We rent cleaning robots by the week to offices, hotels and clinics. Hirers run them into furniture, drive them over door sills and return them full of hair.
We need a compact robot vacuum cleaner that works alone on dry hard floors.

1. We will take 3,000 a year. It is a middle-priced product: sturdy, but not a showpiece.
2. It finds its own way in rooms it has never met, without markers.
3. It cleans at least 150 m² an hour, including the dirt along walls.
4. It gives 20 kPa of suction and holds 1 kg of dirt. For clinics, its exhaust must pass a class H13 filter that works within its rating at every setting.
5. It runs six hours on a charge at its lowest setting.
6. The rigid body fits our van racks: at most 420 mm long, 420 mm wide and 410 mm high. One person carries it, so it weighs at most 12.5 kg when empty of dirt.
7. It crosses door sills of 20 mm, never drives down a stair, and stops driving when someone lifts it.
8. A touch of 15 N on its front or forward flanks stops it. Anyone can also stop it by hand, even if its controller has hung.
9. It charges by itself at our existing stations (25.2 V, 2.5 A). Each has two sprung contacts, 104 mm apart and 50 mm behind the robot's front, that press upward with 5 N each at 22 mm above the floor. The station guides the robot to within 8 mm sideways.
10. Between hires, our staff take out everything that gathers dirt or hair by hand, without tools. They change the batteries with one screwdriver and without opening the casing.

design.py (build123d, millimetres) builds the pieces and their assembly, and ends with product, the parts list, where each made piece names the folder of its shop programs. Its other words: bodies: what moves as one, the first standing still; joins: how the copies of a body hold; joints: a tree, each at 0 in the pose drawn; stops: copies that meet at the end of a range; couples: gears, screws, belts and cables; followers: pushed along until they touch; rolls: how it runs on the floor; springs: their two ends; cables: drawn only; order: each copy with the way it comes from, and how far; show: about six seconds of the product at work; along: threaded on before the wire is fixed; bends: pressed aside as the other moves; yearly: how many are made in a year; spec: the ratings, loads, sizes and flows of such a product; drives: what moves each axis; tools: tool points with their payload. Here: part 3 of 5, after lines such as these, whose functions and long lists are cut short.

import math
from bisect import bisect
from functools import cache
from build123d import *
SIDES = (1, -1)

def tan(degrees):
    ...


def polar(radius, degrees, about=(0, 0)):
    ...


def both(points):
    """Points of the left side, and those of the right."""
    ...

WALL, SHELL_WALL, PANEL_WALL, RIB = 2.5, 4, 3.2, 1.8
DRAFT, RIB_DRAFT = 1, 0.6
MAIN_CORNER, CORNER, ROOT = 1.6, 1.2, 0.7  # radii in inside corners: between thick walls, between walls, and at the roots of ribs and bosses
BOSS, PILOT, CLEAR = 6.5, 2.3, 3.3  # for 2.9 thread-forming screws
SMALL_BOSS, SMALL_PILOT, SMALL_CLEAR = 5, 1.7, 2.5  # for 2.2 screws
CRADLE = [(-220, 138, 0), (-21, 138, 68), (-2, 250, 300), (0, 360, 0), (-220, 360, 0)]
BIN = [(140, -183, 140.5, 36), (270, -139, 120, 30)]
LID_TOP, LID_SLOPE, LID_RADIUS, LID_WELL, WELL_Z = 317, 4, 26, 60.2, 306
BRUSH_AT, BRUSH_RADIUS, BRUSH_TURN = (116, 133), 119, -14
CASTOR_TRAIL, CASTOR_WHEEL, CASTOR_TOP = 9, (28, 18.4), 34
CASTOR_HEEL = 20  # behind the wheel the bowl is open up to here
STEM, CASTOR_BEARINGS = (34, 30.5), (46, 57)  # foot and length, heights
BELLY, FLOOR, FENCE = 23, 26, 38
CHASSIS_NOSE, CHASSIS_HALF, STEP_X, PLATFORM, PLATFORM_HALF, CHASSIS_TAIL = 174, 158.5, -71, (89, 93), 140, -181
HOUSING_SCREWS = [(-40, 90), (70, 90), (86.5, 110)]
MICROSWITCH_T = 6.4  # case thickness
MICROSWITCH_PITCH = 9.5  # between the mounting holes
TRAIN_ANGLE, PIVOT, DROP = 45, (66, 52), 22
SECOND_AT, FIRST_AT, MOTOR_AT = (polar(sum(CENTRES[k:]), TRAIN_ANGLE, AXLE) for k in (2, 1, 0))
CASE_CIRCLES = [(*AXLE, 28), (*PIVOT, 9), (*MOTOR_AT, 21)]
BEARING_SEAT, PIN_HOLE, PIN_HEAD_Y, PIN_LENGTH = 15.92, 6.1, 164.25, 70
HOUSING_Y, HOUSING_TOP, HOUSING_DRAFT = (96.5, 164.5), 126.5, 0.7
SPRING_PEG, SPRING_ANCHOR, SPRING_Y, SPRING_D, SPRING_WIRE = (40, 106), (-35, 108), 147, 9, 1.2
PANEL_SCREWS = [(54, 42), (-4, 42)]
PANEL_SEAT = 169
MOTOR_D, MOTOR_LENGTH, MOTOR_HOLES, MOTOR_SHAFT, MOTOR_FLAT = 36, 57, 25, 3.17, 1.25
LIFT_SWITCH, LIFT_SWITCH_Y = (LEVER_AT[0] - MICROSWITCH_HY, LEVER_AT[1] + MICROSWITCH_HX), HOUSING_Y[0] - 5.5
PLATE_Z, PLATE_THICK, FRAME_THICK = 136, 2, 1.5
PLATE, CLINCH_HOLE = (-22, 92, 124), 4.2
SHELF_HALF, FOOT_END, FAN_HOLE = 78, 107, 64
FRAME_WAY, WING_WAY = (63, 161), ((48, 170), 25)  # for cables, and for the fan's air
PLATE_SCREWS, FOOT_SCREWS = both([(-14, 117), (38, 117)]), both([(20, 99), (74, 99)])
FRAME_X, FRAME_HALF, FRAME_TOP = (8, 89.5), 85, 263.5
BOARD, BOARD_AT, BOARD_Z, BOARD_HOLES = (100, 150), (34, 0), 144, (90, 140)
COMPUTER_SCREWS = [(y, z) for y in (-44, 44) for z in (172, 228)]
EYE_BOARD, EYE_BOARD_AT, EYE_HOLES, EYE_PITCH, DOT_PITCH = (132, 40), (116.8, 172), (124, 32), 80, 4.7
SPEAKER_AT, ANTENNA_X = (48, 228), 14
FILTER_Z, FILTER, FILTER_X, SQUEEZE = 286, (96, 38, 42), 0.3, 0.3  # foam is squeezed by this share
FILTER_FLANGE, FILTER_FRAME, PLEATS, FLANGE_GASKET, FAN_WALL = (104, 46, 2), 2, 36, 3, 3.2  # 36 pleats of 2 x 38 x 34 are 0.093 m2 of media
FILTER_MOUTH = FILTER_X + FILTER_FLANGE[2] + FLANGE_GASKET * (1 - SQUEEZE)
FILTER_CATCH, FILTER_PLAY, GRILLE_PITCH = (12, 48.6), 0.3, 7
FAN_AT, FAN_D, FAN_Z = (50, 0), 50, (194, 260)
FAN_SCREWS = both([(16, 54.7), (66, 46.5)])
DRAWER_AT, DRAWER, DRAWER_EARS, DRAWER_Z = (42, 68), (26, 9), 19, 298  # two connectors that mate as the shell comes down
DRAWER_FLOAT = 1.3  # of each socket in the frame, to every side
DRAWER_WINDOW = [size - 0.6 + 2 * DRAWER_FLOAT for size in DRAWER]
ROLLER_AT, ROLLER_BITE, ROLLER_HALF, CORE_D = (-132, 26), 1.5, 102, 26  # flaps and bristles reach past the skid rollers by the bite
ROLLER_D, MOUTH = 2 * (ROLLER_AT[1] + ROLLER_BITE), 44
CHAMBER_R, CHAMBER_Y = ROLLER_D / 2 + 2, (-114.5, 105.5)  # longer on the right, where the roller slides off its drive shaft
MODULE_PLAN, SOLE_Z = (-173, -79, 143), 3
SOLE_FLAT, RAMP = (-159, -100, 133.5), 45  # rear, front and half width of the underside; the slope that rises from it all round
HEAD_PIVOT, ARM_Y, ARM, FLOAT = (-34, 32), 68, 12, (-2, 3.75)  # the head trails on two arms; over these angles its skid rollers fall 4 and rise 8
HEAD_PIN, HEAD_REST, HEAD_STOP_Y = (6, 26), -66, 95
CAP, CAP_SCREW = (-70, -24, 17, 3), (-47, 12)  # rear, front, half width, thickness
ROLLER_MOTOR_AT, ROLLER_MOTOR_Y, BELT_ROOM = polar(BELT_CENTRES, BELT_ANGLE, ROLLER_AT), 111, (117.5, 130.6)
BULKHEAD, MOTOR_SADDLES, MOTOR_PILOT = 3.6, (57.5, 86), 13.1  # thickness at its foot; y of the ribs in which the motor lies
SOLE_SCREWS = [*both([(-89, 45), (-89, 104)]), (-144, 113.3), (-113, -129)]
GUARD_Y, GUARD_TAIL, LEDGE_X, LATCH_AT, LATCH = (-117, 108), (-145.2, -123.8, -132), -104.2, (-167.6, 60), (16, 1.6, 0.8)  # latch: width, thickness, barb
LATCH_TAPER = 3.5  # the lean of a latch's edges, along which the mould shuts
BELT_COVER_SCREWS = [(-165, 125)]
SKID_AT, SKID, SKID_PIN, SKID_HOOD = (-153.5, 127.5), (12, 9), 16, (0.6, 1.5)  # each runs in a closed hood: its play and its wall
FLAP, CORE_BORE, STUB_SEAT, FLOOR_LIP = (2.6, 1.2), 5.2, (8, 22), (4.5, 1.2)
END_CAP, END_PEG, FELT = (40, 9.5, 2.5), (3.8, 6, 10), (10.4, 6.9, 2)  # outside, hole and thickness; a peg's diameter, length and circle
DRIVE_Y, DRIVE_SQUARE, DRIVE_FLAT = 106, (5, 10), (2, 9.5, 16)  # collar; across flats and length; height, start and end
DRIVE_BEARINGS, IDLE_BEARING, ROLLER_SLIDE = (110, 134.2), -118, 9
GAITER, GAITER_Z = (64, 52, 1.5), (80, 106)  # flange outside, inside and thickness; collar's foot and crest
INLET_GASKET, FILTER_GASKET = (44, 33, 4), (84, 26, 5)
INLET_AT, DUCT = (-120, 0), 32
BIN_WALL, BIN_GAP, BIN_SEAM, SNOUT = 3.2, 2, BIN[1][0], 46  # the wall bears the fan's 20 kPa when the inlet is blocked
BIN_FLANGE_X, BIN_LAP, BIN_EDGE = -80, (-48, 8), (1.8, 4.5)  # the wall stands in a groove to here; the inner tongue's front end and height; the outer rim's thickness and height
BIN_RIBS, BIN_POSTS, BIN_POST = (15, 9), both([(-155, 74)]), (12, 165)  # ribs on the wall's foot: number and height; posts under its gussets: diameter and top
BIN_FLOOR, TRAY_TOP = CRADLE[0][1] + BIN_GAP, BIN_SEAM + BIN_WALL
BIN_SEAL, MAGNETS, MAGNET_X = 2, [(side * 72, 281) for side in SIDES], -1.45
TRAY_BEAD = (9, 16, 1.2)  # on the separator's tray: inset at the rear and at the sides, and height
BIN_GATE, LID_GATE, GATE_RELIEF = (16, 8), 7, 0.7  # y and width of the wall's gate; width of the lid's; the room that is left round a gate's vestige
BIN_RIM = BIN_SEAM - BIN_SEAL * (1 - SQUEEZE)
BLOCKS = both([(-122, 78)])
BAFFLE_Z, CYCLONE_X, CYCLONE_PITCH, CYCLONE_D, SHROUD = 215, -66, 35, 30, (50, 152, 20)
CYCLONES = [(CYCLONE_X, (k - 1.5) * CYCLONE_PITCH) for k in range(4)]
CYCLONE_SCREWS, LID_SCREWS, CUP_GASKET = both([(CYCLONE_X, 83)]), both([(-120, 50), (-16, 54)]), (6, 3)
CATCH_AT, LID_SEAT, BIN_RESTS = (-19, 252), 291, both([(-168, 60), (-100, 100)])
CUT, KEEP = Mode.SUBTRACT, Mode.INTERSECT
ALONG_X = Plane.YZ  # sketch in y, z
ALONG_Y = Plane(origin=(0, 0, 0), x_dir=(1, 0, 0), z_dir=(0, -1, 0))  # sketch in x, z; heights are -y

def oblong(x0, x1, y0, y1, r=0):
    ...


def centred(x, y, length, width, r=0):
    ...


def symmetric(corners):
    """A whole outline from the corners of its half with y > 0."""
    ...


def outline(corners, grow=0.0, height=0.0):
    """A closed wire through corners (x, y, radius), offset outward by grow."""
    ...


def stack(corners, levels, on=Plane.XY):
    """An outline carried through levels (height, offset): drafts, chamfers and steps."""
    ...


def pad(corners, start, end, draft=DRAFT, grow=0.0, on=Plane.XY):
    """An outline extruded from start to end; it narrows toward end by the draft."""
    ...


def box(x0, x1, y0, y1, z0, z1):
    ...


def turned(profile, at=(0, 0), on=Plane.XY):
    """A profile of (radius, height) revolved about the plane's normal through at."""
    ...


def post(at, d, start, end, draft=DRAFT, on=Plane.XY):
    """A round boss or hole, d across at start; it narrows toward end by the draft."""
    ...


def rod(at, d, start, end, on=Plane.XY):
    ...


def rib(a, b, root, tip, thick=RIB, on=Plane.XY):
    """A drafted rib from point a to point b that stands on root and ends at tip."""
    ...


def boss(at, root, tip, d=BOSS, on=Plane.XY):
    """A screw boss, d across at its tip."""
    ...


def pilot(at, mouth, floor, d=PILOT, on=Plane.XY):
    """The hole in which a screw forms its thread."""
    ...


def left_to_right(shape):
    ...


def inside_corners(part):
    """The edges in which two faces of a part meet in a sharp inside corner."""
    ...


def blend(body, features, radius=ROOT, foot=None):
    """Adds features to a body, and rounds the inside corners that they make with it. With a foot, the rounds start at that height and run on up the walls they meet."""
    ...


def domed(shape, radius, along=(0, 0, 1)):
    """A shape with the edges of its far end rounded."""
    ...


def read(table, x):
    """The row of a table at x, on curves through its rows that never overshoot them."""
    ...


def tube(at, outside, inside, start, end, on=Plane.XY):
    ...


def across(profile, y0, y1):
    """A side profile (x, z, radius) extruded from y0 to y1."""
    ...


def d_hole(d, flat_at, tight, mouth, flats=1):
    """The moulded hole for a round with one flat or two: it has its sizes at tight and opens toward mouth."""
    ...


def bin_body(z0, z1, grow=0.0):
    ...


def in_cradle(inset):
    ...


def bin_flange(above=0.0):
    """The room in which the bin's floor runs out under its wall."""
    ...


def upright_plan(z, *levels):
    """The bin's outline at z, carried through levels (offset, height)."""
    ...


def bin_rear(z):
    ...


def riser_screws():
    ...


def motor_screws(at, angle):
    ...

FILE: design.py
@cache
def wheel_housing_blank():
    slant = MOTOR_AT[0] + MOTOR_AT[1] + (CASE_CIRCLES[2][2] + 0.05 + WALL) * math.sqrt(2)  # the wall on which the arm stops
    side = [(-68, FLOOR - 5, 0), (81.5, FLOOR - 5, 0), (80, slant - 80, 6), (slant - HOUSING_TOP, HOUSING_TOP, 4), (-38, HOUSING_TOP, 20), (-66.5, 72, 40)]
    (inner, outer), lean = HOUSING_Y, (130 - FLOOR) * tan(HOUSING_DRAFT)
    section = [(inner, FLOOR, 0), (outer, FLOOR, 0), (outer - lean, 130, 0), (inner + lean, 130, 0)]
    rims = lambda body: [edge for k in (0, -1) for edge in body.faces().sort_by(Axis.Y)[k].edges() if edge.center().Z > FLOOR + 1]
    with BuildPart() as room:
        add(pad(side, -90, -170, 0, -WALL, ALONG_Y))
        add(Pos(0, 0, -3) * pad(section, -80, 95, 0, -2.3, ALONG_X), mode=KEEP)
        fillet(rims(room), CORNER)
    with BuildPart() as housing:
        add(across(side, 90, 170))
        add(pad(section, -80, 95, 0, on=ALONG_X), mode=KEEP)
        fillet(rims(housing), 2.2)
        for x, y in HOUSING_SCREWS:
            wall = (x, HOUSING_Y[0] + 1.5) if y < HOUSING_Y[0] else (80, y)
            add([boss((x, y), FLOOR, FLOOR + 10), rib((x, y), wall, FLOOR, FLOOR + 9, 3)])
        fillet(inside_corners(housing.part).filter_by_position(Axis.Z, FLOOR, FLOOR + 8), ROOT)
        add([pad(oblong(x - 3.1, x + 3.1, HOUSING_Y[1] - 1.5, PANEL_SEAT + 0.11), FLOOR, z + 4, RIB_DRAFT) for x, z in PANEL_SCREWS])
        x, z = LIFT_SWITCH
        add(pad(oblong(x - 2.5, x + 2.5, LIFT_SWITCH_Y + MICROSWITCH_T / 2 + 0.2, HOUSING_Y[0] + 2), z + 10, FLOOR, -RIB_DRAFT))
        add(room.part, mode=CUT)
        blend(housing, [boss(at, HOUSING_TOP - 1, PLATE_Z) for at in PLATE_SCREWS[:2]])
        add([pilot(at, PLATE_Z, HOUSING_TOP) for at in PLATE_SCREWS[:2]] + [pilot(at, FLOOR, FLOOR + 8) for at in HOUSING_SCREWS], mode=CUT)
    return housing.part


def lift_switch_screws():
    return [(LIFT_SWITCH[0], LIFT_SWITCH[1] + way * MICROSWITCH_PITCH / 2) for way in SIDES]


def housing_holes():
    """Holes of the outer and of the inner wall, with the window in which the motor swings."""
    (x, z), r = MOTOR_AT, MOTOR_D / 2 + 1.7
    window = pad([(0.8, FLOOR - 1, 0), (x + r, FLOOR - 1, 0), (x + r, z + r, r), (0.8, z + r, 3)], -101, -95, -DRAFT, on=ALONG_Y)
    pins = lambda start, end: [rod(at, PIN_HOLE, -start, -end, ALONG_Y) for at in (PIVOT, SPRING_ANCHOR)]
    return [*pins(160, 166), *(rod(at, PILOT, -160, -171, ALONG_Y) for at in PANEL_SCREWS)], [window, *pins(95, 101), *(rod(at, SMALL_PILOT, -93, -101, ALONG_Y) for at in lift_switch_screws())]


@cache
def make_wheel_housing_left():
    with BuildPart() as housing:
        add(wheel_housing_blank())
        add([hole for holes in housing_holes() for hole in holes], mode=CUT)
    return housing.part


def make_wheel_housing_right():
    return left_to_right(make_wheel_housing_left())


# ---------------------------------------------------------------- castor and side brushes
@cache
def castor_fork_blank():
    d, width = CASTOR_WHEEL
    bowl = [(0, 5), (14, 5), (19, 8), (23.2, 11.6), (25.5, 15.5), (27.6, 21), (29, 27), (29.3, CASTOR_TOP), (0, CASTOR_TOP)]
    well = centred(-CASTOR_TRAIL, 0, d + 3, width + 1, 2)
    with BuildPart() as room:
        add(turned([(0, 7.4), (13.3, 7.4), (17.6, 10), (21.3, 13.1), (23.3, 16.5), (25.3, 21.7), (26.6, 27.3), (27, CASTOR_TOP + 1), (0, CASTOR_TOP + 1)]))
        add(pad(well, CASTOR_TOP - 1, 4, -DRAFT, 2.4), mode=CUT)
    with BuildPart() as fork:
        add(turned(bowl))
        heel = pad(centred(-CASTOR_TRAIL - d / 2, 0, d, width + 1), CASTOR_TOP - 3.5, 4, -RIB_DRAFT) & box(-40, 0, -20, 20, 0, CASTOR_HEEL)
        add([room.part, domed(pad(well, CASTOR_TOP - 3.5, 4, -RIB_DRAFT), CORNER), heel], mode=CUT)
        blend(fork, [boss((0, 0), CASTOR_TOP - 2, STEM[0] + 10, 13.5)])
        add(post((0, 0), 8.05, STEM[0] - 0.5, 50, -RIB_DRAFT), mode=CUT)
    return fork.part


def castor_pin_holes():
    return [rod((-CASTOR_TRAIL, CASTOR_WHEEL[0] / 2), 2.9, -side * 8, -side * 28, ALONG_Y) for side in SIDES]


def make_castor_fork():
    with BuildPart() as fork:
        add(castor_fork_blank())
        add(castor_pin_holes(), mode=CUT)
    return fork.part


def small_wheel(d, width):
    """A wheel for a 3 mm pin, cored from both sides, with its crown in the middle."""
    r, half = d / 2, width / 2
    with BuildPart() as wheel:
        add(turned([(1.55, 0), (1.65, -half), (r - 1, -half), (r - 0.2, 1 - half), (r, 0), (r - 0.2, half - 1), (r - 1, half), (1.65, half)]))
        add([turned([(3.4, way * (half + 0.1)), (r - 2.4, way * (half + 0.1)), (r - 2.6, way * 1.2), (3.6, way * 1.2)]) for way in SIDES], mode=CUT)
        fillet(inside_corners(wheel.part), CORNER)
    return wheel.part


def make_castor_wheel():
    return small_wheel(*CASTOR_WHEEL)


def make_skid_roller():
    """A barrel for a 3 mm pin; its ends slope, so that it also rides up an edge sideways."""
    r, half = SKID[0] / 2, SKID[1] / 2
    with BuildPart() as roller:
        add(turned([(1.55, 0), (1.6, -half), (r - 2.7, -half), (r - 0.2, 2.5 - half), (r, 0), (r - 0.2, half - 2.5), (r - 2.7, half), (1.6, half)]))
    return roller.part


def stem_profile():
    collar, groove = CASTOR_BEARINGS[0] - STEM[0], CASTOR_BEARINGS[1] + 5.1 - STEM[0]
    return [(3.6, 0), (4, 0.4), (4, 10), (5, 10), (5, collar), (4, collar), (4, groove), (3, groove), (3, groove + 0.75), (4, groove + 0.75), (4, STEM[1] - 0.4), (3.6, STEM[1])]

def make_castor_stem():
    with BuildPart() as stem:
        add(turned([(0, 0), *stem_profile(), (0, STEM[1])]))
    return stem.part


def make_brush_hub():
    with BuildPart() as hub:
        add(turned([(0, 17.5), (4, 17.5), (4.2, 15), (13, 15), (16, 22.4), (5.1, 22.4), (4.9, 29), (0, 29)]))
        add([Rot(0, 0, 120 * k) * pad(oblong(6, 17, -4.2, 4.2, 1), 22.4, 15) for k in range(3)])
        add(turned([(5.6, 23), (14, 23), (12, 18), (5.8, 18)]) - [Rot(0, 0, 120 * k) * pad(oblong(0, 17, -4.2, 4.2), 17, 24) for k in range(3)], mode=CUT)
        add([Rot(0, 0, 120 * k) * pad(oblong(8, 19, -2.05, 2.05), 20.3, 14, -RIB_DRAFT) for k in range(3)], mode=CUT)
        add([d_hole(5, 2, 20, 30), rod((0, 0), CLEAR, 14, 25)], mode=CUT)
    return hub.part


def make_bristle_tuft():
    """A bundle of nylon filaments, bound at its root, that droops and fans out."""
    rows = [(8.1, 18.3, 4, 4), (17, 18.3, 4, 4), (25, 16, 4, 3.8), (40, 9.6, 4, 3), (60, 4.6, 5, 2.2), (85, 1.8, 7.5, 1.5), (BRUSH_RADIUS, 0.5, 14, 1)]
    with BuildPart() as tuft:
        stations = [8.1, 17, *range(21, BRUSH_RADIUS, 7), BRUSH_RADIUS]
        add(Solid.make_loft([ALONG_X * outline(centred(0, *read(rows, r), 0.4), 0, r) for r in stations], ruled=True))
        add([pad([(88, y * 0.5, 0), (BRUSH_RADIUS + 1, y - 0.5, 0), (BRUSH_RADIUS + 1, y + 0.5, 0)], -1, 6, 0) for y in (-4.5, -1.5, 1.5, 4.5)], mode=CUT)
    return tuft.part


def chamber(grow=0.0):
    """The room in which the roller turns, above its axis."""
    (x, z), r = ROLLER_AT, CHAMBER_R
    section = [(x - r - 0.8, z - 4, 0), (x + r + 0.8, z - 4, 0), (x + r, z + r, r - 1), (x - r, z + r, r - 1)]
    return pad(section, -125, 125, 0, grow, ALONG_Y) & pad(oblong(x - 45, x + 45, *CHAMBER_Y), z - 3, 70, grow=grow)


def floated(point, angle):
    """Where a point of the head lies when the head has swung up by angle."""
    return polar(math.dist(point, HEAD_PIVOT), math.degrees(math.atan2(point[1] - HEAD_PIVOT[1], point[0] - HEAD_PIVOT[0])) - angle, HEAD_PIVOT)


def module_plan():
    return oblong(*MODULE_PLAN[:2], -MODULE_PLAN[2], MODULE_PLAN[2], 16)


def drive_nests():
    """The seats of the drive shaft's two 695 bearings, and its way between them."""
    inner, outer = DRIVE_BEARINGS
    steps = [(5, CHAMBER_Y[1] - 2, inner), (6.5, inner, inner + 4.1), (5, inner + 4.1, BELT_ROOM[0]), (3.4, BELT_ROOM[0], outer - 1.6), (5, outer - 1.6, outer), (6.5, outer, outer + 4.1), (5, outer + 4.1, outer + 4.6)]
    return turned([(0, -steps[0][1]), *((r, -y) for r, *ends in steps for y in ends), (0, -steps[-1][2])], ROLLER_AT, ALONG_Y)


def idle_nest(length):
    """The seat of the 695 bearing on the roller's free end."""
    y = -IDLE_BEARING
    return turned([(0, y - 6), (5, y - 6), (5, y), (6.5, y), (6.5, y + length), (5, y + length), (5, y + length + 0.5), (0, y + length + 0.5)], ROLLER_AT, ALONG_Y)


def drive_blocks():
    """The y from and to which the blocks round the drive shaft's bearings reach."""
    return (DRIVE_BEARINGS[0] - 2.5, DRIVE_BEARINGS[0] + 6.1), (DRIVE_BEARINGS[1] - 1.3, DRIVE_BEARINGS[1] + 6.3)


def head_arm(y):
    """A channel from the roller's chamber to the eye of its pivot."""
    (x, z), foot, root = HEAD_PIVOT, ROLLER_AT[1], ROLLER_AT[0] + 20
    with BuildPart() as arm:
        add(across([(root, foot, 0), (x + ARM / 2 + 0.1, foot, 0), (x + ARM / 2, z + ARM / 2, ARM / 2 - 0.1), (root, z + ARM / 2, 0)], y - ARM, y + ARM))
        add(pad(oblong(root - 5, x + ARM, y - ARM / 2, y + ARM / 2), foot, z + ARM, RIB_DRAFT), mode=KEEP)
        add(domed(pad(oblong(root - 5, x - ARM / 2, y - ARM / 2 + WALL, y + ARM / 2 - WALL, MAIN_CORNER), foot + WALL + 0.3, z + ARM, -RIB_DRAFT), CORNER, (0, 0, -1)), mode=CUT)
    return arm.part


def belt_case():
    """The outline of the belt's cover, in x, z."""
    (x, z), (mx, mz) = ROLLER_AT, ROLLER_MOTOR_AT
    return [(x - 26, z - 2, 0), (MODULE_PLAN[1] - 4, z - 2, 0), (MODULE_PLAN[1] - 5, mz + 19, 7), (mx - 10, mz + 19, 10), (x - 25, z + 20, 16)]


def bulkhead_slab(grow=0.0):
    return pad(oblong(-200, -50, ROLLER_MOTOR_Y, ROLLER_MOTOR_Y + BULKHEAD), ROLLER_AT[1], 90, RIB_DRAFT, grow)


def motor_cradle():
    """The bulkhead that carries the motor and shuts the belt's case, the ribs that tie it to the chamber, and the trough in which the motor lies."""
    (x, z), (mx, mz), y = ROLLER_AT, ROLLER_MOTOR_AT, ROLLER_MOTOR_Y
    rear, front, tail = mx - MOTOR_D / 2 - 1.8, MODULE_PLAN[1] - 2.6, MOTOR_SADDLES[0]
    side = [(cx + 3.5 * (cx > mx), max(cz, z + 1), r) for cx, cz, r in belt_case()]
    gusset = pad([(y + 1, z + 1, 0), (y + 1, mz + 10, 0), (y - 8, mz + 10, 0), (tail, mz - 6, 0), (tail, z + 1, 0)], rear - 3, rear + 3, 0, on=ALONG_X)
    with BuildPart() as cradle:
        add([rib((rear, at), (front + 1, at), z + 1, mz - 7, 2.4) for at in MOTOR_SADDLES] + [rib((front, tail - 1), (front, y + 1), z + 1, mz - 13.5, 2.6)])
        add(rod(ROLLER_MOTOR_AT, MOTOR_D + 0.1, -y - 2, -40, ALONG_Y), mode=CUT)
        add([across(side, y - 2, y + 6) & bulkhead_slab(), gusset & rib((rear, tail), (rear, y + 1), z, mz + 13, 2.8)])
        add([rib((at, CHAMBER_Y[1] + 0.5), (at, y + 1), z + 1, top, 2.4) for at, top in ((x - 18, z + 23), (x, z + 31), (mx - 8, z + 12))])
        # three lands without draft hold the motor square
        add([box(mx + at - 1.5, mx + at + 1.5, y, y + 1.5, z + 1, mz + top) for at, top in ((-12, 10), (0, 17), (11, 10))])
    return cradle.part


@cache
def roller_housing_blank():
    x, z = ROLLER_AT
    arch = across([(x - 9.6, z, 0), (x + 9.6, z, 0), (x + 9.4, z + 9.5, 8), (x - 9.4, z + 9.5, 8)], -150, 150)
    with BuildPart() as housing:
        add(pad(module_plan(), z, z + WALL, 3))
        blend(housing, [chamber(WALL) - box(-200, 0, -150, 150, 0, z)], CORNER)
        blend(housing, [post(INLET_AT, DUCT + 5.3, z, PLATFORM[1] + 12, RIB_DRAFT)], CORNER)
        inner, outer, idle = (arch & pad(oblong(x - 12, x + 12, *ends), z, z + 10) for ends in (*drive_blocks(), (IDLE_BEARING - ROLLER_SLIDE - 7.5, CHAMBER_Y[0] - 1)))
        blend(housing, [idle])
        blend(housing, [head_arm(ARM_Y), head_arm(-ARM_Y)], ROOT, z + WALL)
        blend(housing, [boss(at, z + 1, z + 10) for at in SOLE_SCREWS])
        add([inner, outer, motor_cradle()])
        # rounds at the feet of the cradle's walls, in its trough, and on the ribs behind the bulkhead
        corners = inside_corners(housing.part).filter_by(lambda edge: edge.length > 10).filter_by_position(Axis.Y, MOTOR_SADDLES[0] - 5, BELT_ROOM[0])
        feet = corners.filter_by(lambda edge: edge.length > 22).filter_by_position(Axis.Z, z, z + 3).filter_by_position(Axis.X, x, MODULE_PLAN[1] - 2)
        trough = corners.filter_by_position(Axis.Y, 0, CHAMBER_Y[1] - 5).filter_by_position(Axis.X, x, x + CHAMBER_R + 5).filter_by_position(Axis.Z, z + 4, z + 40)
        ribs = corners.filter_by(lambda edge: edge.length > 15).filter_by_position(Axis.Y, CHAMBER_Y[1], ROLLER_MOTOR_Y + 1).filter_by_position(Axis.X, x - 25, x + 20)
        fillet(feet + trough + ribs, ROOT)
        room = chamber()
        add([room.fillet(CORNER, [edge for edge in room.edges() if edge.bounding_box().size.Y < 2 and edge.center().Z > z - 2]), post(INLET_AT, DUCT + 0.9, z - 1, PLATFORM[1] + 13, RIB_DRAFT), drive_nests(), idle_nest(ROLLER_SLIDE + 4.5)], mode=CUT)
        add(pad(oblong(x - 21, MODULE_PLAN[1] - 8, BELT_ROOM[0] - 1.2, BELT_ROOM[1], 2), z - 1, z + 4), mode=CUT)
        # windows for the guard's latches, with a lead-in below
        rear, front = LATCH_AT[0] - LATCH[1] / 2 - 0.2, x - CHAMBER_R - WALL - 0.9
        add([across([(rear - 1.7, z - 0.5, 0), (front, z - 0.5, 0), (front - 0.1, z + WALL + 0.5, 0), (rear, z + WALL + 0.5, 0), (rear - 0.05, z + WALL - 0.6, 0)], y - LATCH[0] / 2 - 0.4, y + LATCH[0] / 2 + 0.4)
             for _, y in both([LATCH_AT])], mode=CUT)
        add([pilot(at, z, z + 8) for at in SOLE_SCREWS] + [rod(at, CLEAR, z - 1, z + 4) for at in BELT_COVER_SCREWS], mode=CUT)
    return housing.part


def roller_motor_holes():
    """The pilot that takes the belt's pull, and the screws' holes with their spot faces."""
    y, seat = ROLLER_MOTOR_Y, ROLLER_MOTOR_Y + 3
    stepped = [(0, 0.5 - y), (CLEAR / 2, 0.5 - y), (CLEAR / 2, -seat), (3.7, -seat), (3.8, -seat - 1), (0, -seat - 1)]
    return [rod(ROLLER_MOTOR_AT, MOTOR_PILOT, 0.5 - y, -seat - 1, ALONG_Y), *(turned(stepped, at, ALONG_Y) for at in motor_screws(ROLLER_MOTOR_AT, 90))]


def head_pin_hole():
    return rod(HEAD_PIVOT, HEAD_PIN[0] - 0.08, ARM - ARM_Y, -ARM - ARM_Y, ALONG_Y)


def make_roller_housing():
    with BuildPart() as housing:
        add(roller_housing_blank())
        add([*roller_motor_holes(), head_pin_hole(), left_to_right(head_pin_hole())], mode=CUT)
    return housing.part


def cap_screws():
    return both([(CAP_SCREW[0], ARM_Y + way * CAP_SCREW[1]) for way in SIDES])


def make_pivot_cap():
    """Shuts the head's pivot pin into the chassis; a rib on it ends the head's fall. It lies about y = 0."""
    (rear, front, half, thick), (x, z) = CAP, HEAD_PIVOT
    edge = floated((HEAD_REST - 1.2, ROLLER_AT[1]), FLOAT[0])[1]
    with BuildPart() as cap:
        add(stack(oblong(rear, front, -half, half, 5), [(BELLY, 0), (BELLY - 1.2, -0.05), (BELLY - thick, -1.5)]))
        add([pad(centred(x, way * (HEAD_PIN[1] / 2 - 3), 5.8, 4.6, 0.5), BELLY - 0.5, z - HEAD_PIN[0] / 2 - 0.1) for way in SIDES])
        add(rib((HEAD_REST, 1 - ARM / 2), (HEAD_REST, ARM / 2 - 1), BELLY - 0.5, edge - 0.02, 2.4))
        add([rod((CAP_SCREW[0], way * CAP_SCREW[1]), 3.4, BELLY - thick - 1, BELLY + 1) for way in SIDES], mode=CUT)
    return cap.part


def sole_body(wall=0.0):
    """The head below its axis; ramps all round lift it over edges, whichever way it meets them."""
    (rear, front, half), top, inset = SOLE_FLAT, ROLLER_AT[1] + 0.01 * wall, wall * tan(RAMP / 2)
    ramps = stack(oblong(rear, front, -half, half, 3), [(SOLE_Z + wall, -inset), (top, (top - SOLE_Z - wall) / tan(RAMP) - inset)])
    return ramps & pad(module_plan(), top + 0.5, 0, 3, -wall)


def skid_hood(side, wall=0.0):
    """The room of a skid roller, which is open to the floor alone, or the hood round it."""
    (x, y), (d, width), play = SKID_AT, SKID, SKID_HOOD[0]
    r, half = d / 2 + play + wall, width / 2 + 0.4 + 2.4 * wall
    profile = [(x - r - 0.15, 1, 0), (x + r + 0.15, 1, 0), (x + r, d / 2 + r, r - 0.1), (x - r, d / 2 + r, r - 0.1)]
    return across(profile, side * y - 15, side * y + 15) & pad(centred(x, side * y, 30, 2 * half), 1, 20, RIB_DRAFT)


def skid_pin_hole():
    return rod((SKID_AT[0], SKID[0] / 2), 3, SKID_PIN / 2 - SKID_AT[1], -MODULE_PLAN[2], ALONG_Y)


@cache
def roller_sole_blank():
    """The frame round the guard: it stays on the head, and holds the drive shaft's bearings and the skid rollers."""
    (x, z), rear, (right, left), (tail_rear, tail_front, tail_end) = ROLLER_AT, MODULE_PLAN[0] - 2, GUARD_Y, GUARD_TAIL
    front = x + CHAMBER_R + 2
    walls = [((front, right - 2), (front, left + 2)), ((rear, left + 1.2), (front, left + 1.2)), ((rear, right - 1.2), (tail_rear, right - 1.2)), ((tail_front, right - 1.2), (front, right - 1.2))]
    with BuildPart() as inside:
        add([rib(a, b, SOLE_Z, z, 2.4) for a, b in walls])
        add([pad(oblong(x - 9.5, x + 9.5, max(y0, left + 1), y1 + more), z, SOLE_Z, -RIB_DRAFT) for (y0, y1), more in zip(drive_blocks(), (0, 1))])
        add([post(at, 10.2, z, SOLE_Z, -RIB_DRAFT) for at in SOLE_SCREWS] + [skid_hood(side, SKID_HOOD[1]) for side in SIDES])
        add(sole_body(), mode=KEEP)
    with BuildPart() as sole:
        add(sole_body())
        add([sole_body(WALL), box(rear, LEDGE_X, right - 1.2, left + 1.2, 0, z + 1), box(tail_rear, tail_front, tail_end, right, 0, z)], mode=CUT)
        add(inside.part)
        add([drive_nests(), *(pad(centred(x, y + 2 + more, 11, 2.6 + 2 * more, 0.5), z - 9.5, SOLE_Z - 1, -RIB_DRAFT) for y, more in zip(DRIVE_BEARINGS, (0, 1)))], mode=CUT)
        add([hole for at in SOLE_SCREWS for hole in (post(at, 6.2, z - WALL, 0, -RIB_DRAFT), rod(at, CLEAR, z - 4, z + 1))], mode=CUT)
        add([skid_hood(side) for side in SIDES], mode=CUT)
    return sole.part


def make_roller_sole():
    with BuildPart() as sole:
        add(roller_sole_blank())
        add([skid_pin_hole(), left_to_right(skid_pin_hole())], mode=CUT)
    return sole.part


def make_roller_guard():
    """The mouth's frame. Its front lies on the sole's ledge; pressing two latches lets its rear swing down, which frees the roller."""
    (x, z), (right, left), (tail_rear, tail_front, tail_end), (width, thick, barb) = ROLLER_AT, GUARD_Y, GUARD_TAIL, LATCH
    right, left, top, wall_x, front = right + 0.2, left - 0.2, SOLE_Z + WALL, x - CHAMBER_R - 2, LEDGE_X - 0.2
    heel, rear = SOLE_FLAT[0], MODULE_PLAN[0] + 0.5
    ramp = lambda at, above=0.0: (at, SOLE_Z + (heel - at) * tan(RAMP) + above)
    plate = [(x + MOUTH / 2 + 1, SOLE_Z), (x + MOUTH / 2 + 1, top), ramp(heel + 0.3, WALL + 0.3), ramp(rear, WALL + 0.3), ramp(rear), ramp(heel)]
    rail = [(x + MOUTH / 2, SOLE_Z), (front - 1.4, SOLE_Z), (front, top), (front + 2.4, top), (front + 2.2, top + 7.5), (front + 0.4, top + 7.5), (front - 1.1, top + 2.5), (x + MOUTH / 2 + 0.1, top)]
    cheek = [ramp(wall_x, 1.5), ramp(heel, 1.5), (front - 1.2, top - 1), (front - 1.6, z), (x + 10, z), (x + 2, z - 4.5), (x - 4, z - 4.5), (x - 4.5, z), (wall_x, z)]
    back, catch = LATCH_AT[0] - thick / 2, z + WALL + 0.1
    latch = [ramp(back + 0.3), ramp(back + thick + 0.4, 1), (back + thick - 0.1, catch + 2.6), (back + 0.6, catch + 2.6), (back - 0.2 - barb, catch + 0.3), (back - 0.2 - barb, catch), (back, catch)]
    with BuildPart() as guard:
        add([across([(*p, 0) for p in plate], right, left), pad(oblong(tail_rear + 0.2, tail_front - 0.2, tail_end + 0.2, right + 1), SOLE_Z, top, 0)])
        # the mouth, and a notch in the ramp for the finger behind each latch
        add([pad(centred(x, 0, MOUTH, 2 * ROLLER_HALF + 2), SOLE_Z - 1, top + 1, 0), *(box(rear - 1, back + 0.3, y - width / 2 - 2, y + width / 2 + 2, 0, z) for _, y in both([LATCH_AT]))], mode=CUT)
        add([across([(*p, 0) for p in rail], right, left) & pad(oblong(x, x + 40, right + 0.4, left - 0.4), SOLE_Z, z, RIB_DRAFT), rib((wall_x, right), (wall_x, left), ramp(wall_x - 1.2, 0.2)[1], z, 2.4)])
        add([across([(*p, 0) for p in cheek], y - 2, y + 2) & rib((x - 40, y), (x + 40, y), top, z + 1, 2.2) for y in (right + 1.1, left - 1.1)])
        add([across([(*p, 0) for p in latch], y - width, y + width) & pad(centred(back, y, 10, width + 1), top, catch + 3, LATCH_TAPER) for _, y in both([LATCH_AT])])
        # rounds at the roots of walls and latches; the seats on the ledge and for the lip stay square
        roots = inside_corners(guard.part).filter_by(lambda edge: edge.length > 15).filter_by_position(Axis.Y, right + 1, left - 1).filter_by_position(Axis.Z, 0, z - 4)
        fillet(roots - roots.filter_by(Axis.Y).group_by(Axis.Z)[0], ROOT)
        # the saddle under the roller's free bearing
        add(pad(oblong(x - 6, x + 6, IDLE_BEARING - 6.6, right + 1), top, z - 4.5, RIB_DRAFT))
        add([idle_nest(4.1), pad(centred(x, IDLE_BEARING - 2.4, 7, 3.4, 0.5), z - 9, SOLE_Z - 1, -DRAFT)], mode=CUT)
    return guard.part


def floor_lip_section():
    """A flange on the guard, and a blade that reaches the floor behind the roller."""
    (width, thick), edge, top = FLOOR_LIP, ROLLER_AT[0] - MOUTH / 2, SOLE_Z + WALL
    return [(edge - width, top), (edge, top), (edge, 0), (edge + thick / 2, 0), (edge + thick, SOLE_Z), (edge + thick, top + thick), (edge - width, top + thick)]


def make_floor_lip():
    with BuildPart() as lip:
        with BuildSketch():
            Polygon(*floor_lip_section(), align=None)
        extrude(amount=ROLLER_HALF, both=True)
    return lip.part


def make_belt_cover():
    """Its open side butts against the motor's bulkhead."""
    (x, z), side = ROLLER_AT, belt_case()
    foot, y0, y1 = z + WALL, ROLLER_MOTOR_Y + 2, BELT_ROOM[1] + 2
    with BuildPart() as cover:
        add(across(side, y0, 150) & pad(oblong(-200, -50, y0 - 5, y1), foot, 90))
        add([boss(BELT_COVER_SCREWS[0], foot, foot + 10), rib(BELT_COVER_SCREWS[0], (x - 24.5, BELT_COVER_SCREWS[0][1]), foot, foot + 9, 3)])
        add([pad(side, 1 - y0, -150, 0, -2, ALONG_Y) & pad(oblong(-200, -50, y0 - 9, y1), foot - 1, 90, grow=-2), bulkhead_slab(0.1)], mode=CUT)
        fillet(inside_corners(cover.part).filter_by_position(Axis.Y, y1 - 3.5, y1), CORNER)
        chamfer(cover.faces().sort_by(Axis.Z)[0].edges().sort_by(Axis.Y)[:2], ROOT)  # clears the round at the bulkhead's foot
        add([pilot(BELT_COVER_SCREWS[0], foot, foot + 8), rod(ROLLER_AT, 6.8, 4 - y1, -1 - y1, ALONG_Y)], mode=CUT)
    return cover.part


def core_section():
    """The roller's extruded core: its outline with four T-slots."""
    r, points = CORE_D / 2, []
    for k in range(4):
        turn = Rot(0, 0, 90 * k)
        quarter = [(r - 0.1, -1.6), (r - 2, -1.6), (r - 2, -3.1), (r - 5, -3.1), (r - 5, 3.1), (r - 2, 3.1), (r - 2, 1.6), (r - 0.1, 1.6), *(polar(r, a) for a in (15, 22.5, 30)), polar(7, 36), polar(6, 45), polar(7, 54), *(polar(r, a) for a in (60, 67.5, 75))]
        points += [tuple((turn * Pos(*p)).position)[:2] for p in quarter if p[0] > 0]
    return [(round(x, 2), round(y, 2)) for x, y in points]


def make_roller_core():
    with BuildPart() as core:
        with BuildSketch():
            Polygon(*core_section(), align=None)
            Rectangle(CORE_BORE, CORE_BORE, mode=CUT)  # takes the drive shaft's square
        extrude(amount=ROLLER_HALF, both=True)
        r, floor = STUB_SEAT[0] / 2, STUB_SEAT[1] - ROLLER_HALF
        add(turned([(0, -ROLLER_HALF), (r, -ROLLER_HALF), (r, floor), (0, floor + r * tan(31))]), mode=CUT)
    return core.part


def make_roller_cap():
    """A flange on each end of the roller keeps hair from sliding off toward the bearings; its pegs sit in the core's flutes."""
    (outside, hole, thick), (peg, length, circle) = END_CAP, END_PEG
    with BuildPart() as cap:
        add(turned([(hole / 2, 0), (outside / 2, 0), (outside / 2 - 0.1, thick), (hole / 2 + 0.05, thick)]))
        add([post(polar(circle, 45 + 90 * k), peg, 0, -length) for k in range(4)])
    return cap.part


def make_felt_ring():
    return washer(*FELT)


def strip_section(neck, tip):
    """A strip that slides into a slot of the core."""
    r = CORE_D / 2
    half = [(r - 4.95, 3.05), (r - 2.05, 3.05), (r - 2.05, neck / 2), (ROLLER_D / 2, tip / 2)]
    return half + [(x, -y) for x, y in reversed(half)]


def strip(neck, tip):
    with BuildPart() as piece:
        with BuildSketch():
            Polygon(*strip_section(neck, tip)[::-1], align=None)
        extrude(amount=ROLLER_HALF, both=True)
    return piece.part


def make_roller_flap():
    return strip(*FLAP)


def make_bristle_strip():
    with BuildPart() as bristles:
        add(strip(3, 4))
        with BuildSketch(Plane.YZ.offset(CORE_D / 2 + 0.5)):
            with GridLocations(0, 10, 1, 20):
                Rectangle(8, 3)
        extrude(amount=15, mode=CUT)
    return bristles.part


def stub_profile():
    """Radius and height along the stub in the roller's free end: seat, collar, the felt's neck and journal."""
    tight, journal = (STUB_SEAT[0] + 0.03) / 2, -IDLE_BEARING - ROLLER_HALF
    return [(3.6, -20), (tight, -19.6), (tight, 0), (4.7, 0), (4.7, journal - FELT[2]), (3.5, journal - FELT[2]), (3.5, journal), (2.505, journal), (2.505, journal + 3.7), (2.2, journal + 4)]


def make_stub_shaft():
    profile = stub_profile()
    with BuildPart() as stub:
        add(turned([(0, profile[0][1]), *profile, (0, profile[-1][1])]))
    return stub.part


def drive_profile():
    """Radius and height along the drive shaft: the square's blank with its lead-in, collar and journal."""
    start, (collar, end) = -DRIVE_SQUARE[1], (DRIVE_BEARINGS[0] - DRIVE_Y, DRIVE_BEARINGS[1] + 4 - DRIVE_Y)
    return [(2.1, start), (3.2, start + 1.5), (3.2, 0), (3.5, 0), (3.5, collar), (2.5, collar), (2.5, end - 0.4), (2.1, end)]


def make_drive_shaft():
    profile, (side, length), (flat_at, start, end) = drive_profile(), DRIVE_SQUARE, DRIVE_FLAT
    with BuildPart() as shaft:
        add(turned([(0, profile[0][1]), *profile, (0, profile[-1][1])]))
        add([Rot(0, 0, 90 * k) * box(side / 2, 4, -4, 4, -length - 1, -0.5) for k in range(4)] + [box(flat_at, 4, -4, 4, start, end)], mode=CUT)
    return shaft.part


def make_riser():
    """It clamps the gaiter's flange, gives its fold room, and carries the bin's gasket."""
    foot, top, bell, neck = PLATFORM[1] + 0.8 * GAITER[2], BIN_FLOOR - 3, GAITER[1] / 2 + 2.4, DUCT / 2 + 4.4
    waist = GAITER_Z[1] + 7
    with BuildPart() as riser:
        add([pad(centred(*INLET_AT, 66, 84, 30), foot, foot + WALL), turned([(0, foot + 1), (bell + WALL, foot + 1), (bell + WALL - 0.3, waist + 0.7), (neck + WALL + 0.1, waist + 14.7), (neck + WALL - 0.1, top), (0, top)], INLET_AT)])
        fillet(inside_corners(riser.part), CORNER)
        add([post(at, 6, foot + 0.5, PLATFORM[1], DRAFT) for at in riser_screws()])
        add(turned([(0, foot - 1), (bell, foot - 1), (bell - 0.3, waist), (neck + 0.1, waist + 14), (neck - 0.1, top - WALL), (DUCT / 2, top - WALL), (DUCT / 2, top + 1), (0, top + 1)], INLET_AT), mode=CUT)
        fillet(inside_corners(riser.part).filter_by_position(Axis.Z, waist, top), CORNER)
        add([rod(at, CLEAR, foot - 3, foot + 4) for at in riser_screws()], mode=CUT)
    return riser.part


def washer(outside, inside, thick):
    with BuildPart() as flat_ring:
        with BuildSketch():
            Circle(outside / 2)
            Circle(inside / 2, mode=CUT)
        extrude(amount=thick)
    return flat_ring.part


def make_gaiter():
    """A rolling fold of rubber between the platform and the head's duct, which runs on through its collar and so cannot slip out."""
    (outside, inside, thick), (foot, crest), seat = GAITER, GAITER_Z, PLATFORM[1]
    grip, rim = DUCT / 2 + 1.8, inside / 2
    section = [(grip + 0.9, foot, 0), (grip + 1.7, foot, 0), (grip + 2.1, crest - 1, 2.6), (rim - 0.3, crest - 1, 2.6), (rim, seat, 0), (outside / 2, seat, 0), (outside / 2, seat + thick, 0),
               (rim + 1, seat + thick, 0), (rim + 0.7, crest, 3.6), (grip + 1.1, crest, 3.6), (grip + 0.8, foot + 8, 0), (grip - 0.15, foot + 7, 0), (grip - 0.15, foot + 1.5, 0)]
    with BuildPart() as gaiter:
        revolve(Face(Plane.XZ * outline(section)), Axis.Z)
    return gaiter.part


def make_inlet_gasket():
    return washer(*INLET_GASKET)


def flat_gasket(hole, thick):
    """A foam frame on the filter's flange."""
    with BuildPart() as gasket:
        with BuildSketch():
            RectangleRounded(*FILTER_FLANGE[:2], 3)
            RectangleRounded(*hole, 3, mode=CUT)
        extrude(amount=thick)
    return gasket.part


def make_filter_gasket():
    return flat_gasket(FILTER_GASKET[:2], FILTER_GASKET[2])


def make_flange_gasket():
    return flat_gasket(FILTER[:2], FLANGE_GASKET)


# ---------------------------------------------------------------- frame, fan housing and boards
def board_holes():
    return [(BOARD_AT[0] + i * BOARD_HOLES[0] / 2, j * BOARD_HOLES[1] / 2) for i in SIDES for j in SIDES]


def make_deck_plate():
    with BuildPart() as plate:
        with BuildSketch(Plane.XY.offset(PLATE_Z)):
            with Locations((sum(PLATE[:2]) / 2, 0)):
                RectangleRounded(PLATE[1] - PLATE[0], 2 * PLATE[2], 8)
            with Locations(PLATE_SCREWS):
                Circle(CLEAR / 2, mode=CUT)
            with Locations(FOOT_SCREWS + board_holes()):
                Circle(CLINCH_HOLE / 2, mode=CUT)
        extrude(amount=PLATE_THICK)
    return plate.part


def speaker_screws():
    return [(SPEAKER_AT[0] + way * 24, SPEAKER_AT[1]) for way in SIDES]


def make_tower_frame():
    """One sheet: the front, two wings with feet, and the fan's shelf."""
    t, r, (rear, front), foot = FRAME_THICK, 2 * FRAME_THICK, FRAME_X, PLATE_Z + PLATE_THICK
    with BuildPart() as frame:
        plan = lambda inset: symmetric([(rear - inset, FRAME_HALF - inset, 0), (front - inset, FRAME_HALF - inset, r - inset)])
        add(pad(plan(0), foot + r, FRAME_TOP - r - 1, 0) - pad(plan(t), foot, FRAME_TOP, 0))
        corner = lambda inset: [(rear - inset, FRAME_TOP - r - 2, 0), (front - inset, FRAME_TOP - r - 2, 0), (front - inset, FRAME_TOP - inset, r - inset), (rear - inset, FRAME_TOP - inset, 0)]
        add(across(corner(0), -SHELF_HALF, SHELF_HALF) - across(corner(t), -FRAME_HALF, FRAME_HALF))
        toe = lambda inset: [(FRAME_HALF - t + inset, foot + r + 1, 0), (FRAME_HALF - t + inset, foot + inset, r - inset), (FOOT_END + inset, foot + inset, 0), (FOOT_END + inset, foot + r + 1, 0)]
        shoe = pad(toe(0), rear, front - r - 3, 0, on=ALONG_X) - pad(toe(t), 0, front, 0, on=ALONG_X)
        add([shoe, left_to_right(shoe)])
        add([rod(at, 3.4, foot - 1, foot + t + 1) for at in FOOT_SCREWS] + [rod(at, d, FRAME_TOP - t - 1, FRAME_TOP + 1) for at, d in ((FAN_AT, FAN_HOLE), *((at, 3.4) for at in FAN_SCREWS))], mode=CUT)
        add([pad(centred(*at, *DRAWER_WINDOW, 1), FRAME_TOP - t - 1, FRAME_TOP + 1, 0) for at in both([DRAWER_AT])], mode=CUT)
        add([rod(at, 3.4, front - t - 1, front + 1, ALONG_X) for at in COMPUTER_SCREWS], mode=CUT)
        add(pad(oblong(-FRAME_WAY[0], FRAME_WAY[0], foot - 5, FRAME_WAY[1], 4), front - t - 1, front + 1, 0, on=ALONG_X), mode=CUT)
        add([rod(at, d, -90, 90, ALONG_Y) for at, d in ((SPEAKER_AT, 30), WING_WAY, *((at, CLINCH_HOLE) for at in speaker_screws()))], mode=CUT)
    return frame.part


def fan_housing_plan():
    half = FILTER[0] / 2 + FILTER_PLAY + FAN_WALL
    return symmetric([(FILTER_MOUTH, half, 0), (56, half, 22), (84, 27, 22)])


def fan_housing_half(way):
    """One half of the box in which the filter lies; way is 1 for the upper. The filter's flange seals on its mouth."""
    end = FILTER_Z + way * (FILTER[1] / 2 + FILTER_PLAY + FAN_WALL)
    room = [(-5 if x < 10 else x, y, r) for x, y, r in fan_housing_plan()]
    with BuildPart() as half:
        add(pad(fan_housing_plan(), FILTER_Z, end, RIB_DRAFT))
        add(domed(pad(room, FILTER_Z - way, end - way * FAN_WALL, RIB_DRAFT, -FAN_WALL), MAIN_CORNER, (0, 0, way)), mode=CUT)
    return half.part


def make_fan_housing():
    floor, r = FRAME_TOP + FAN_WALL, FAN_D / 2 + 3
    with BuildPart() as housing:
        add(fan_housing_half(-1))
        add([boss(at, floor - 1, FILTER_Z, 2.4) for at in both([FILTER_CATCH])])  # beads that snap into the filter's sides
        blend(housing, [post(FAN_AT, 2 * r + 5.6, floor - 1, FAN_Z[0] - 3 - WALL, RIB_DRAFT)], CORNER)
        blend(housing, [post(at, 7.5, FILTER_Z, FRAME_TOP, RIB_DRAFT) for at in FAN_SCREWS])
        add([domed(post(FAN_AT, 2 * r - 0.6, FAN_Z[0] - 3, floor + 1, -RIB_DRAFT), CORNER, (0, 0, -1)), post(FAN_AT, FAN_D - 6, FAN_Z[0] - 7, FAN_Z[0])] + [pilot(at, mouth, mouth + deep) for at in FAN_SCREWS for mouth, deep in ((FRAME_TOP, 10), (FILTER_Z, -10))], mode=CUT)
    return housing.part


def make_fan_cover():
    ceiling, x, mount = FILTER_Z + FILTER[1] / 2 + 1, FILTER_X + FILTER[2] + 0.5, FAN_Z[1] + 2.6
    with BuildPart() as cover:
        add(fan_housing_half(1))
        add([post(at, 7.5, FILTER_Z, FILTER_Z + 3) for at in FAN_SCREWS])
        # three ribs hold the fan down; with the grille they keep fingers from the impeller when the filter is out
        add([rib(polar(20, 0, FAN_AT), polar(27, 0, FAN_AT), ceiling, mount, 2.6), *(rib((x + 1.3, side * 19.5), (x + 1.3, side * 27), ceiling, mount, 2.6) for side in SIDES)])
        add([rib((x, k * GRILLE_PITCH), (x + 6, k * GRILLE_PITCH), ceiling, mount if abs(k) < 3 else FRAME_TOP + FAN_WALL + 0.5, 2.4) for k in (-6, -5, *range(-2, 3), 5, 6)])
        add([rod(at, CLEAR, FILTER_Z - 1, FILTER_Z + 4) for at in FAN_SCREWS], mode=CUT)
    return cover.part


def make_fan_mount():
    r = FAN_D / 2
    with BuildPart() as mount:
        add(turned([(r - 4, -3), (r + 2, -3), (r + 3, -2), (r + 3.5, 12), (r - 0.5, 12), (r - 0.6, 0), (r - 4, 0)]))
    return mount.part


def bare_board(size, holes, d):
    with BuildPart() as board:
        with BuildSketch():
            RectangleRounded(*size, 3)
            with GridLocations(*holes, 2, 2):
                Circle(d / 2, mode=CUT)
        extrude(amount=1.6)
    return board.part


def make_main_board():
    return bare_board(BOARD, BOARD_HOLES, 3.2)


def make_eye_board():
    return bare_board(EYE_BOARD, EYE_HOLES, 2.7)

# ---------------------------------------------------------------- inside the bin
def make_bin_floor():
    top, (lap_x, lap), rim = BIN_FLOOR + BIN_WALL, BIN_LAP, BAFFLE_Z - CUP_GASKET[1] * (1 - SQUEEZE)
    inside = bin_body(130, BIN_RIM, -BIN_WALL - 0.05)
    with BuildPart() as tongue:  # the wall is glued to it, and suction draws the wall against it
        add(inside & across([(-200, 135, 0), (lap_x + 1, 135, 0), (lap_x, top + lap + 4, 0), (BIN_FLANGE_X, top + lap, 0), (-200, top + lap, 0)], -160, 160))
        add(upright_plan(top + lap + 4, (-BIN_WALL - 1.7, 130), (-BIN_WALL - 1.2, 160)), mode=CUT)
    with BuildPart() as edge:
        add(upright_plan(top, (BIN_EDGE[0] + 0.3, 130), (BIN_EDGE[0], 150)) & bin_flange(BIN_EDGE[1]))
        add(upright_plan(top, (0.1, top), (0.3, 151)), mode=CUT)
    with BuildPart() as cup:  # takes the fine dust; it is open when the separator is lifted off, and empties with the bin
        add(pad(shroud_plan(), rim, 130, -RIB_DRAFT) - pad(shroud_plan(), rim + 1, 129, RIB_DRAFT, -1.8))
    with BuildPart() as floor:
        add(inside)
        add(pad([(-260 if x < -200 else x, z, r) for x, z, r in CRADLE], -180, 180, 0, -BIN_GAP - BIN_WALL, ALONG_Y), mode=CUT)
        blend(floor, [cup.part], CORNER)
        add(tongue.part)
        fillet(inside_corners(floor.part).filter_by(lambda edge: edge.length > 3), CORNER)
        add(edge.part)
        add(in_cradle(BIN_GAP), mode=KEEP)
        add(pad(centred(bin_rear(top) + 0.5, BIN_GATE[0], 2 * GATE_RELIEF + 1, BIN_GATE[1] + 3, 0.5), top - GATE_RELIEF, top + 6, -DRAFT), mode=CUT)
        # inlet pipe, hollow blocks over the cradle's pegs
        blend(floor, [post(INLET_AT, DUCT + 5, top - 1, 238, RIB_DRAFT)] + [pad(centred(*at, 20, 24, 5), top - 1, top + 30, 3, 2.7) for at in BLOCKS], CORNER)
        blend(floor, [post(at, BIN_POST[0], top - 1, BIN_POST[1]) for at in BIN_POSTS], CORNER)
        add([domed(post(at, BIN_POST[0] - 4.6, BIN_FLOOR - 1, BIN_POST[1] - WALL), CORNER) for at in BIN_POSTS], mode=CUT)
        add([post(INLET_AT, DUCT + 0.5, BIN_FLOOR - 1, 239, RIB_DRAFT)] + [domed(pad(centred(*at, 20, 24, 5), BIN_FLOOR - 1, top + 27.5, 3, 0.3), CORNER) for at in BLOCKS], mode=CUT)
    return floor.part


def tray_lip():
    inset = BIN_WALL + 0.4
    return symmetric([(BIN[1][1] + inset, BIN[1][2] - inset, 26.5), (-8.2, BIN[1][2] - inset, 3)])


def bin_seal_edges():
    return outline(tray_lip(), BIN_WALL + 0.6), outline(tray_lip(), 0.1)


def make_bin_seal():
    outer, inner = bin_seal_edges()
    with BuildPart() as seal:
        extrude(Face(outer, [inner]), BIN_SEAL, dir=(0, 0, 1))
    return seal.part


def make_separator_tray():
    under = BIN_SEAM
    with BuildPart() as tray:
        add(bin_body(under, TRAY_TOP))
        add(in_cradle(BIN_GAP), mode=KEEP)
        add(pad(centred(bin_rear(TRAY_TOP), 0, 5, LID_GATE + 2, 1), TRAY_TOP - GATE_RELIEF, TRAY_TOP + 1, -5), mode=CUT)
        # a lip inside the bin's mouth, tabs for the magnets, side plates, a bead, the hood that swirls the air, vortex finders
        lip = tray_lip()
        blend(tray, [rib((MAGNET_X - 4.3, y - 8), (MAGNET_X - 4.3, y + 8), TRAY_TOP - 0.5, z + 6, 2.6) for y, z in MAGNETS])
        add(pad(lip, under + 0.5, under - 7) - domed(pad(lip, under - 8, under, 1, -1.9), CORNER))
        blend(tray, [rib((-122, side * 97), (-14, side * 97), under + 0.5, 241, 2.4) for side in SIDES])
        bead, crest = symmetric([(BIN[1][1] + TRAY_BEAD[0], BIN[1][2] - TRAY_BEAD[1], 24), (0, BIN[1][2] - TRAY_BEAD[1], 0)]), TRAY_TOP + TRAY_BEAD[2]
        add((pad(bead, TRAY_TOP - 0.5, crest, 20) - pad(bead, crest + 0.1, TRAY_TOP - 0.6, 20, -2.4)) & pad(oblong(-150, -14, -120, 120), TRAY_TOP - 1, crest + 1, 20))
        hood = oblong(INLET_AT[0] - 12, INLET_AT[0] + 19, -20, 22, 12)
        add(pad(hood, under + 0.5, 240) - pad(hood, 239, under + 1, 1, -2.2) - pad(oblong(-140, -90, 12, 30), under + 1, 239, -DRAFT))
        blend(tray, [post(at, 15, under + 0.5, under - 24) for at in CYCLONES] + [boss(at, TRAY_TOP - 0.5, LID_SEAT, 10) for at in LID_SCREWS])
        add([post(at, 6.2, LID_SEAT - WALL, under - 1, -RIB_DRAFT) for at in LID_SCREWS] + [rod(at, CLEAR, LID_SEAT - 4, LID_SEAT + 1) for at in LID_SCREWS], mode=CUT)
        add([post(at, 11.2, TRAY_TOP + 1, under - 25) for at in CYCLONES] + [rod(at, CLEAR, under - 1, TRAY_TOP + 1) for at in CYCLONE_SCREWS], mode=CUT)
    return tray.part


def make_separator_dome():
    top = WELL_Z - WALL
    plan = symmetric([(-110, 78, 24), (-26, 78, 12), (-26, SNOUT, 4), (8, SNOUT, 0)])
    with BuildPart() as dome:
        add(stack(plan, [(TRAY_TOP, 0), (top - 9, -0.6), (top - 3, -1.6), (top, -3.6)]))
        add(stack(plan, [(TRAY_TOP - 1, -BIN_WALL), (top - 9.3, -BIN_WALL - 0.6), (top - 4.8, -BIN_WALL - 1.4), (top - BIN_WALL, -BIN_WALL - 2.4)]), mode=CUT)
        add(in_cradle(BIN_GAP), mode=KEEP)
    return dome.part


def shroud_plan():
    return centred(CYCLONE_X, 0, *SHROUD)


def make_cyclone_block():
    top, plate, r = BIN_SEAM, BAFFLE_Z + WALL, CYCLONE_D / 2
    with BuildPart() as block:
        add(pad(oblong(-126, -24, -100, 100, 8), BAFFLE_Z, plate, 3))
        add([post(INLET_AT, DUCT + 8, plate + 1, BAFFLE_Z - 1), *(post(at, 7, plate + 1, BAFFLE_Z - 1) for at in LID_SCREWS[::2])], mode=CUT)  # the small holes pass a driver
        # the slotted shroud that carries the mesh
        add(pad(shroud_plan(), plate - 0.5, top, RIB_DRAFT) - pad(shroud_plan(), top + 1, plate - 1, RIB_DRAFT, -2))
        add([pad(centred(CYCLONE_X, y, 70, 10), plate + 10, top + 1, -RIB_DRAFT) for y in range(-48, 49, 16)], mode=CUT)
        # four cyclones, each with a tangential inlet
        for at in CYCLONES:
            add(turned([(0, top), (r + 0.6, top), (r + 1.2, plate - 0.5), (r + 0.4, BAFFLE_Z + 0.5), (7, BAFFLE_Z - 26), (0, BAFFLE_Z - 26)], at))
            add([turned([(0, top), (r - 1.2, top), (r - 1.8, plate - 1), (5, BAFFLE_Z - 26), (0, BAFFLE_Z - 26)], at), pad(oblong(at[0] - r - 3, at[0] - 7, at[1] - 12, at[1] - 4), top - 18, top + 1, -RIB_DRAFT)], mode=CUT)
        add([boss(at, plate - 0.5, top) for at in CYCLONE_SCREWS])
        fillet(inside_corners(block.part).filter_by_position(Axis.Z, BAFFLE_Z - 0.1, plate + 0.1), CORNER)
        add([hole for at in CYCLONE_SCREWS for hole in (pilot(at, top, top - 12), post(at, 4.6, BAFFLE_Z - 0.1, top - 14, RIB_DRAFT))], mode=CUT)
    return block.part


def cup_gasket_edges():
    """Length, width and corner radius of the gasket's outside and of its hole."""
    return [(SHROUD[0] + 2 * grow, SHROUD[1] + 2 * grow, SHROUD[2] + grow) for grow in (CUP_GASKET[0] / 2 - 0.9, -CUP_GASKET[0] / 2 - 0.9)]


def make_cup_gasket():
    outer, inner = cup_gasket_edges()
    with BuildPart() as gasket:
        with BuildSketch():
            RectangleRounded(*outer)
            RectangleRounded(*inner, mode=CUT)
        extrude(amount=CUP_GASKET[1])
    return gasket.part


def solid(*adds, less=()):
    with BuildPart() as part:
        add(list(adds))
        if less:
            add(list(less), mode=CUT)
    return part.part


@cache
def make_screw(d, length):
    """A pan head screw with a cross recess; under 3 it forms its own thread."""
    head, high = {2.2: (4.2, 1.8), 2.9: (5.5, 2.4), 3: (5.6, 2.4)}[d]
    tip = [(0.3, -length), (d / 2, 0.8 * d - length)] if d < 3 else [(d / 2 - 0.35, -length), (d / 2, 0.35 - length)]
    cross = [box(-a, a, -b, b, high / 2, high + 1) for a, b in ((head / 4, 0.3), (0.3, head / 4))]
    return solid(turned([(0, -length), *tip, (d / 2, 0), (head / 2, 0), (head / 2, high * 0.55), (head / 3.2, high), (0, high)]), less=cross)


def make_dowel(d, length):
    return solid(turned([(0, 0), (d / 2 - 0.3, 0), (d / 2, 0.4), (d / 2, length - 0.4), (d / 2 - 0.3, length), (0, length)]))


def make_ring(outside, inside, width):
    return solid(tube((0, 0), outside, inside, 0, width))


def make_clinch_nut():
    return solid(turned([(1.5, -0.9), (2.1, -0.9), (2.1, 0), (3.15, 0), (3.15, 1.5), (1.5, 1.5)]))


def make_insert():
    return solid(tube((0, 0), 4, 3, -6, 0))


def make_e_clip(groove, outside):
    return solid(tube((0, 0), outside, groove, 0, 0.7), less=[pad(symmetric([(0.15 * groove, 0.41 * groove, 0), (outside / 2 + 0.5, 0.6 * groove, 0)]), -1, 1, 0)])


def make_clevis_pin():
    end = -PIN_LENGTH
    return solid(turned([(0, end), (2.5, end), (3, end + 0.5), (3, end + 1.7), (2.5, end + 1.7), (2.5, end + 2.45), (3, end + 2.45), (3, 0), (5, 0), (5, 1.5), (4.5, 2), (0, 2)]))


def make_spring_peg():
    return solid(turned([(0, 0), (1.7, 0), (2, 0.4), (2, 16.1), (1.4, 16.4), (1.4, 17.2), (2, 17.5), (2, 19.6), (1.7, 20), (0, 20)]))


def make_skid_pin():
    knurl = SKID_PIN - 3
    return solid(turned([(0, 0), (1.2, 0), (1.5, 0.4), (1.5, knurl - 0.3), (1.55, knurl), (1.55, SKID_PIN - 0.4), (1.2, SKID_PIN), (0, SKID_PIN)]))


def make_set_screw():
    return solid(turned([(0, -4), (1.15, -4), (1.5, -3.65), (1.5, 0), (0, 0)]), less=[pad([(*polar(0.87, 60 * k), 0) for k in range(6)], -1.6, 1, 0)])


def make_edge_trim():
    return solid(box(-5, 1, -60, 60, -1, PLATE_THICK + 1), less=[box(-6, 0, -61, 61, 0, PLATE_THICK)])


def make_panel_plug():
    """A socket that snaps into a panel, with the plug in it from below."""
    return solid(box(-4.8, 4.8, -2.8, 2.8, -18, 7), box(-6, 6, -4, 4, 0, 1.5), across([(5.5, -4.05, 0), (-5.5, -4.05, 0), (-4.7, -7, 0), (4.7, -7, 0)], -1.5, 1.5))


def make_drawer_socket():
    """It floats in the frame's shelf, whose top is at z = 0; its mouth is a funnel."""
    (length, width), reach = DRAWER, DRAWER_WINDOW[0] / 2 + DRAWER_FLOAT + 0.6
    barbs = across([(reach, -FRAME_THICK - 0.05, 0), (-reach, -FRAME_THICK - 0.05, 0), (0.5 - length / 2, -6, 0), (length / 2 - 0.5, -6, 0)], -2, 2)
    mouth = stack(centred(0, 0, length - 2, width - 2, 1), [(6, 0.2), (12, 0.2), (16.1, 3)])
    return solid(pad(centred(0, 0, length, width, 1), -6, 0, 0, -0.3), pad(centred(0, 0, length + 6, width + 6, 2), 0, 16, 0), barbs, less=[mouth])


def make_drawer_plug():
    """The tops of its ears are at z = 0."""
    length, width = DRAWER
    nose = stack(centred(0, 0, length - 2, width - 2, 1), [(-2, 0), (-26, 0), (-27.5, -0.6)])
    return solid(pad(centred(0, 0, 2 * DRAWER_EARS + 8, width, 3), -2, 0, 0), pad(centred(0, 0, length, width, 1), -17.5, 4, 0), nose, less=[rod((way * DRAWER_EARS, 0), CLEAR, -3, 1) for way in SIDES])


def make_motor_can(encoder):
    """A 555 brushed motor: its face at z = 0, a cap with the Hall encoder or the terminals behind."""
    r, end = MOTOR_D / 2, -MOTOR_LENGTH
    tail = [(0, end - 12), (14, end - 12), (15, end)] if encoder else [(0, end - 3), (6, end - 3), (6.5, end)]
    room = turned([(0, end + 2), (1.6, end + 2), (1.6, end + 8), (12, end + 8), (12, -8), (1.6, -8), (1.6, 3), (0, 3)])
    return solid(turned([*tail, (r - 1, end), (r, end + 1), (r, -1), (r - 1, 0), (6.5, 0), (6.5, 2.5), (0, 2.5)]), less=[room, *(rod((0, way * MOTOR_HOLES / 2), 3, -5, 1) for way in SIDES)])
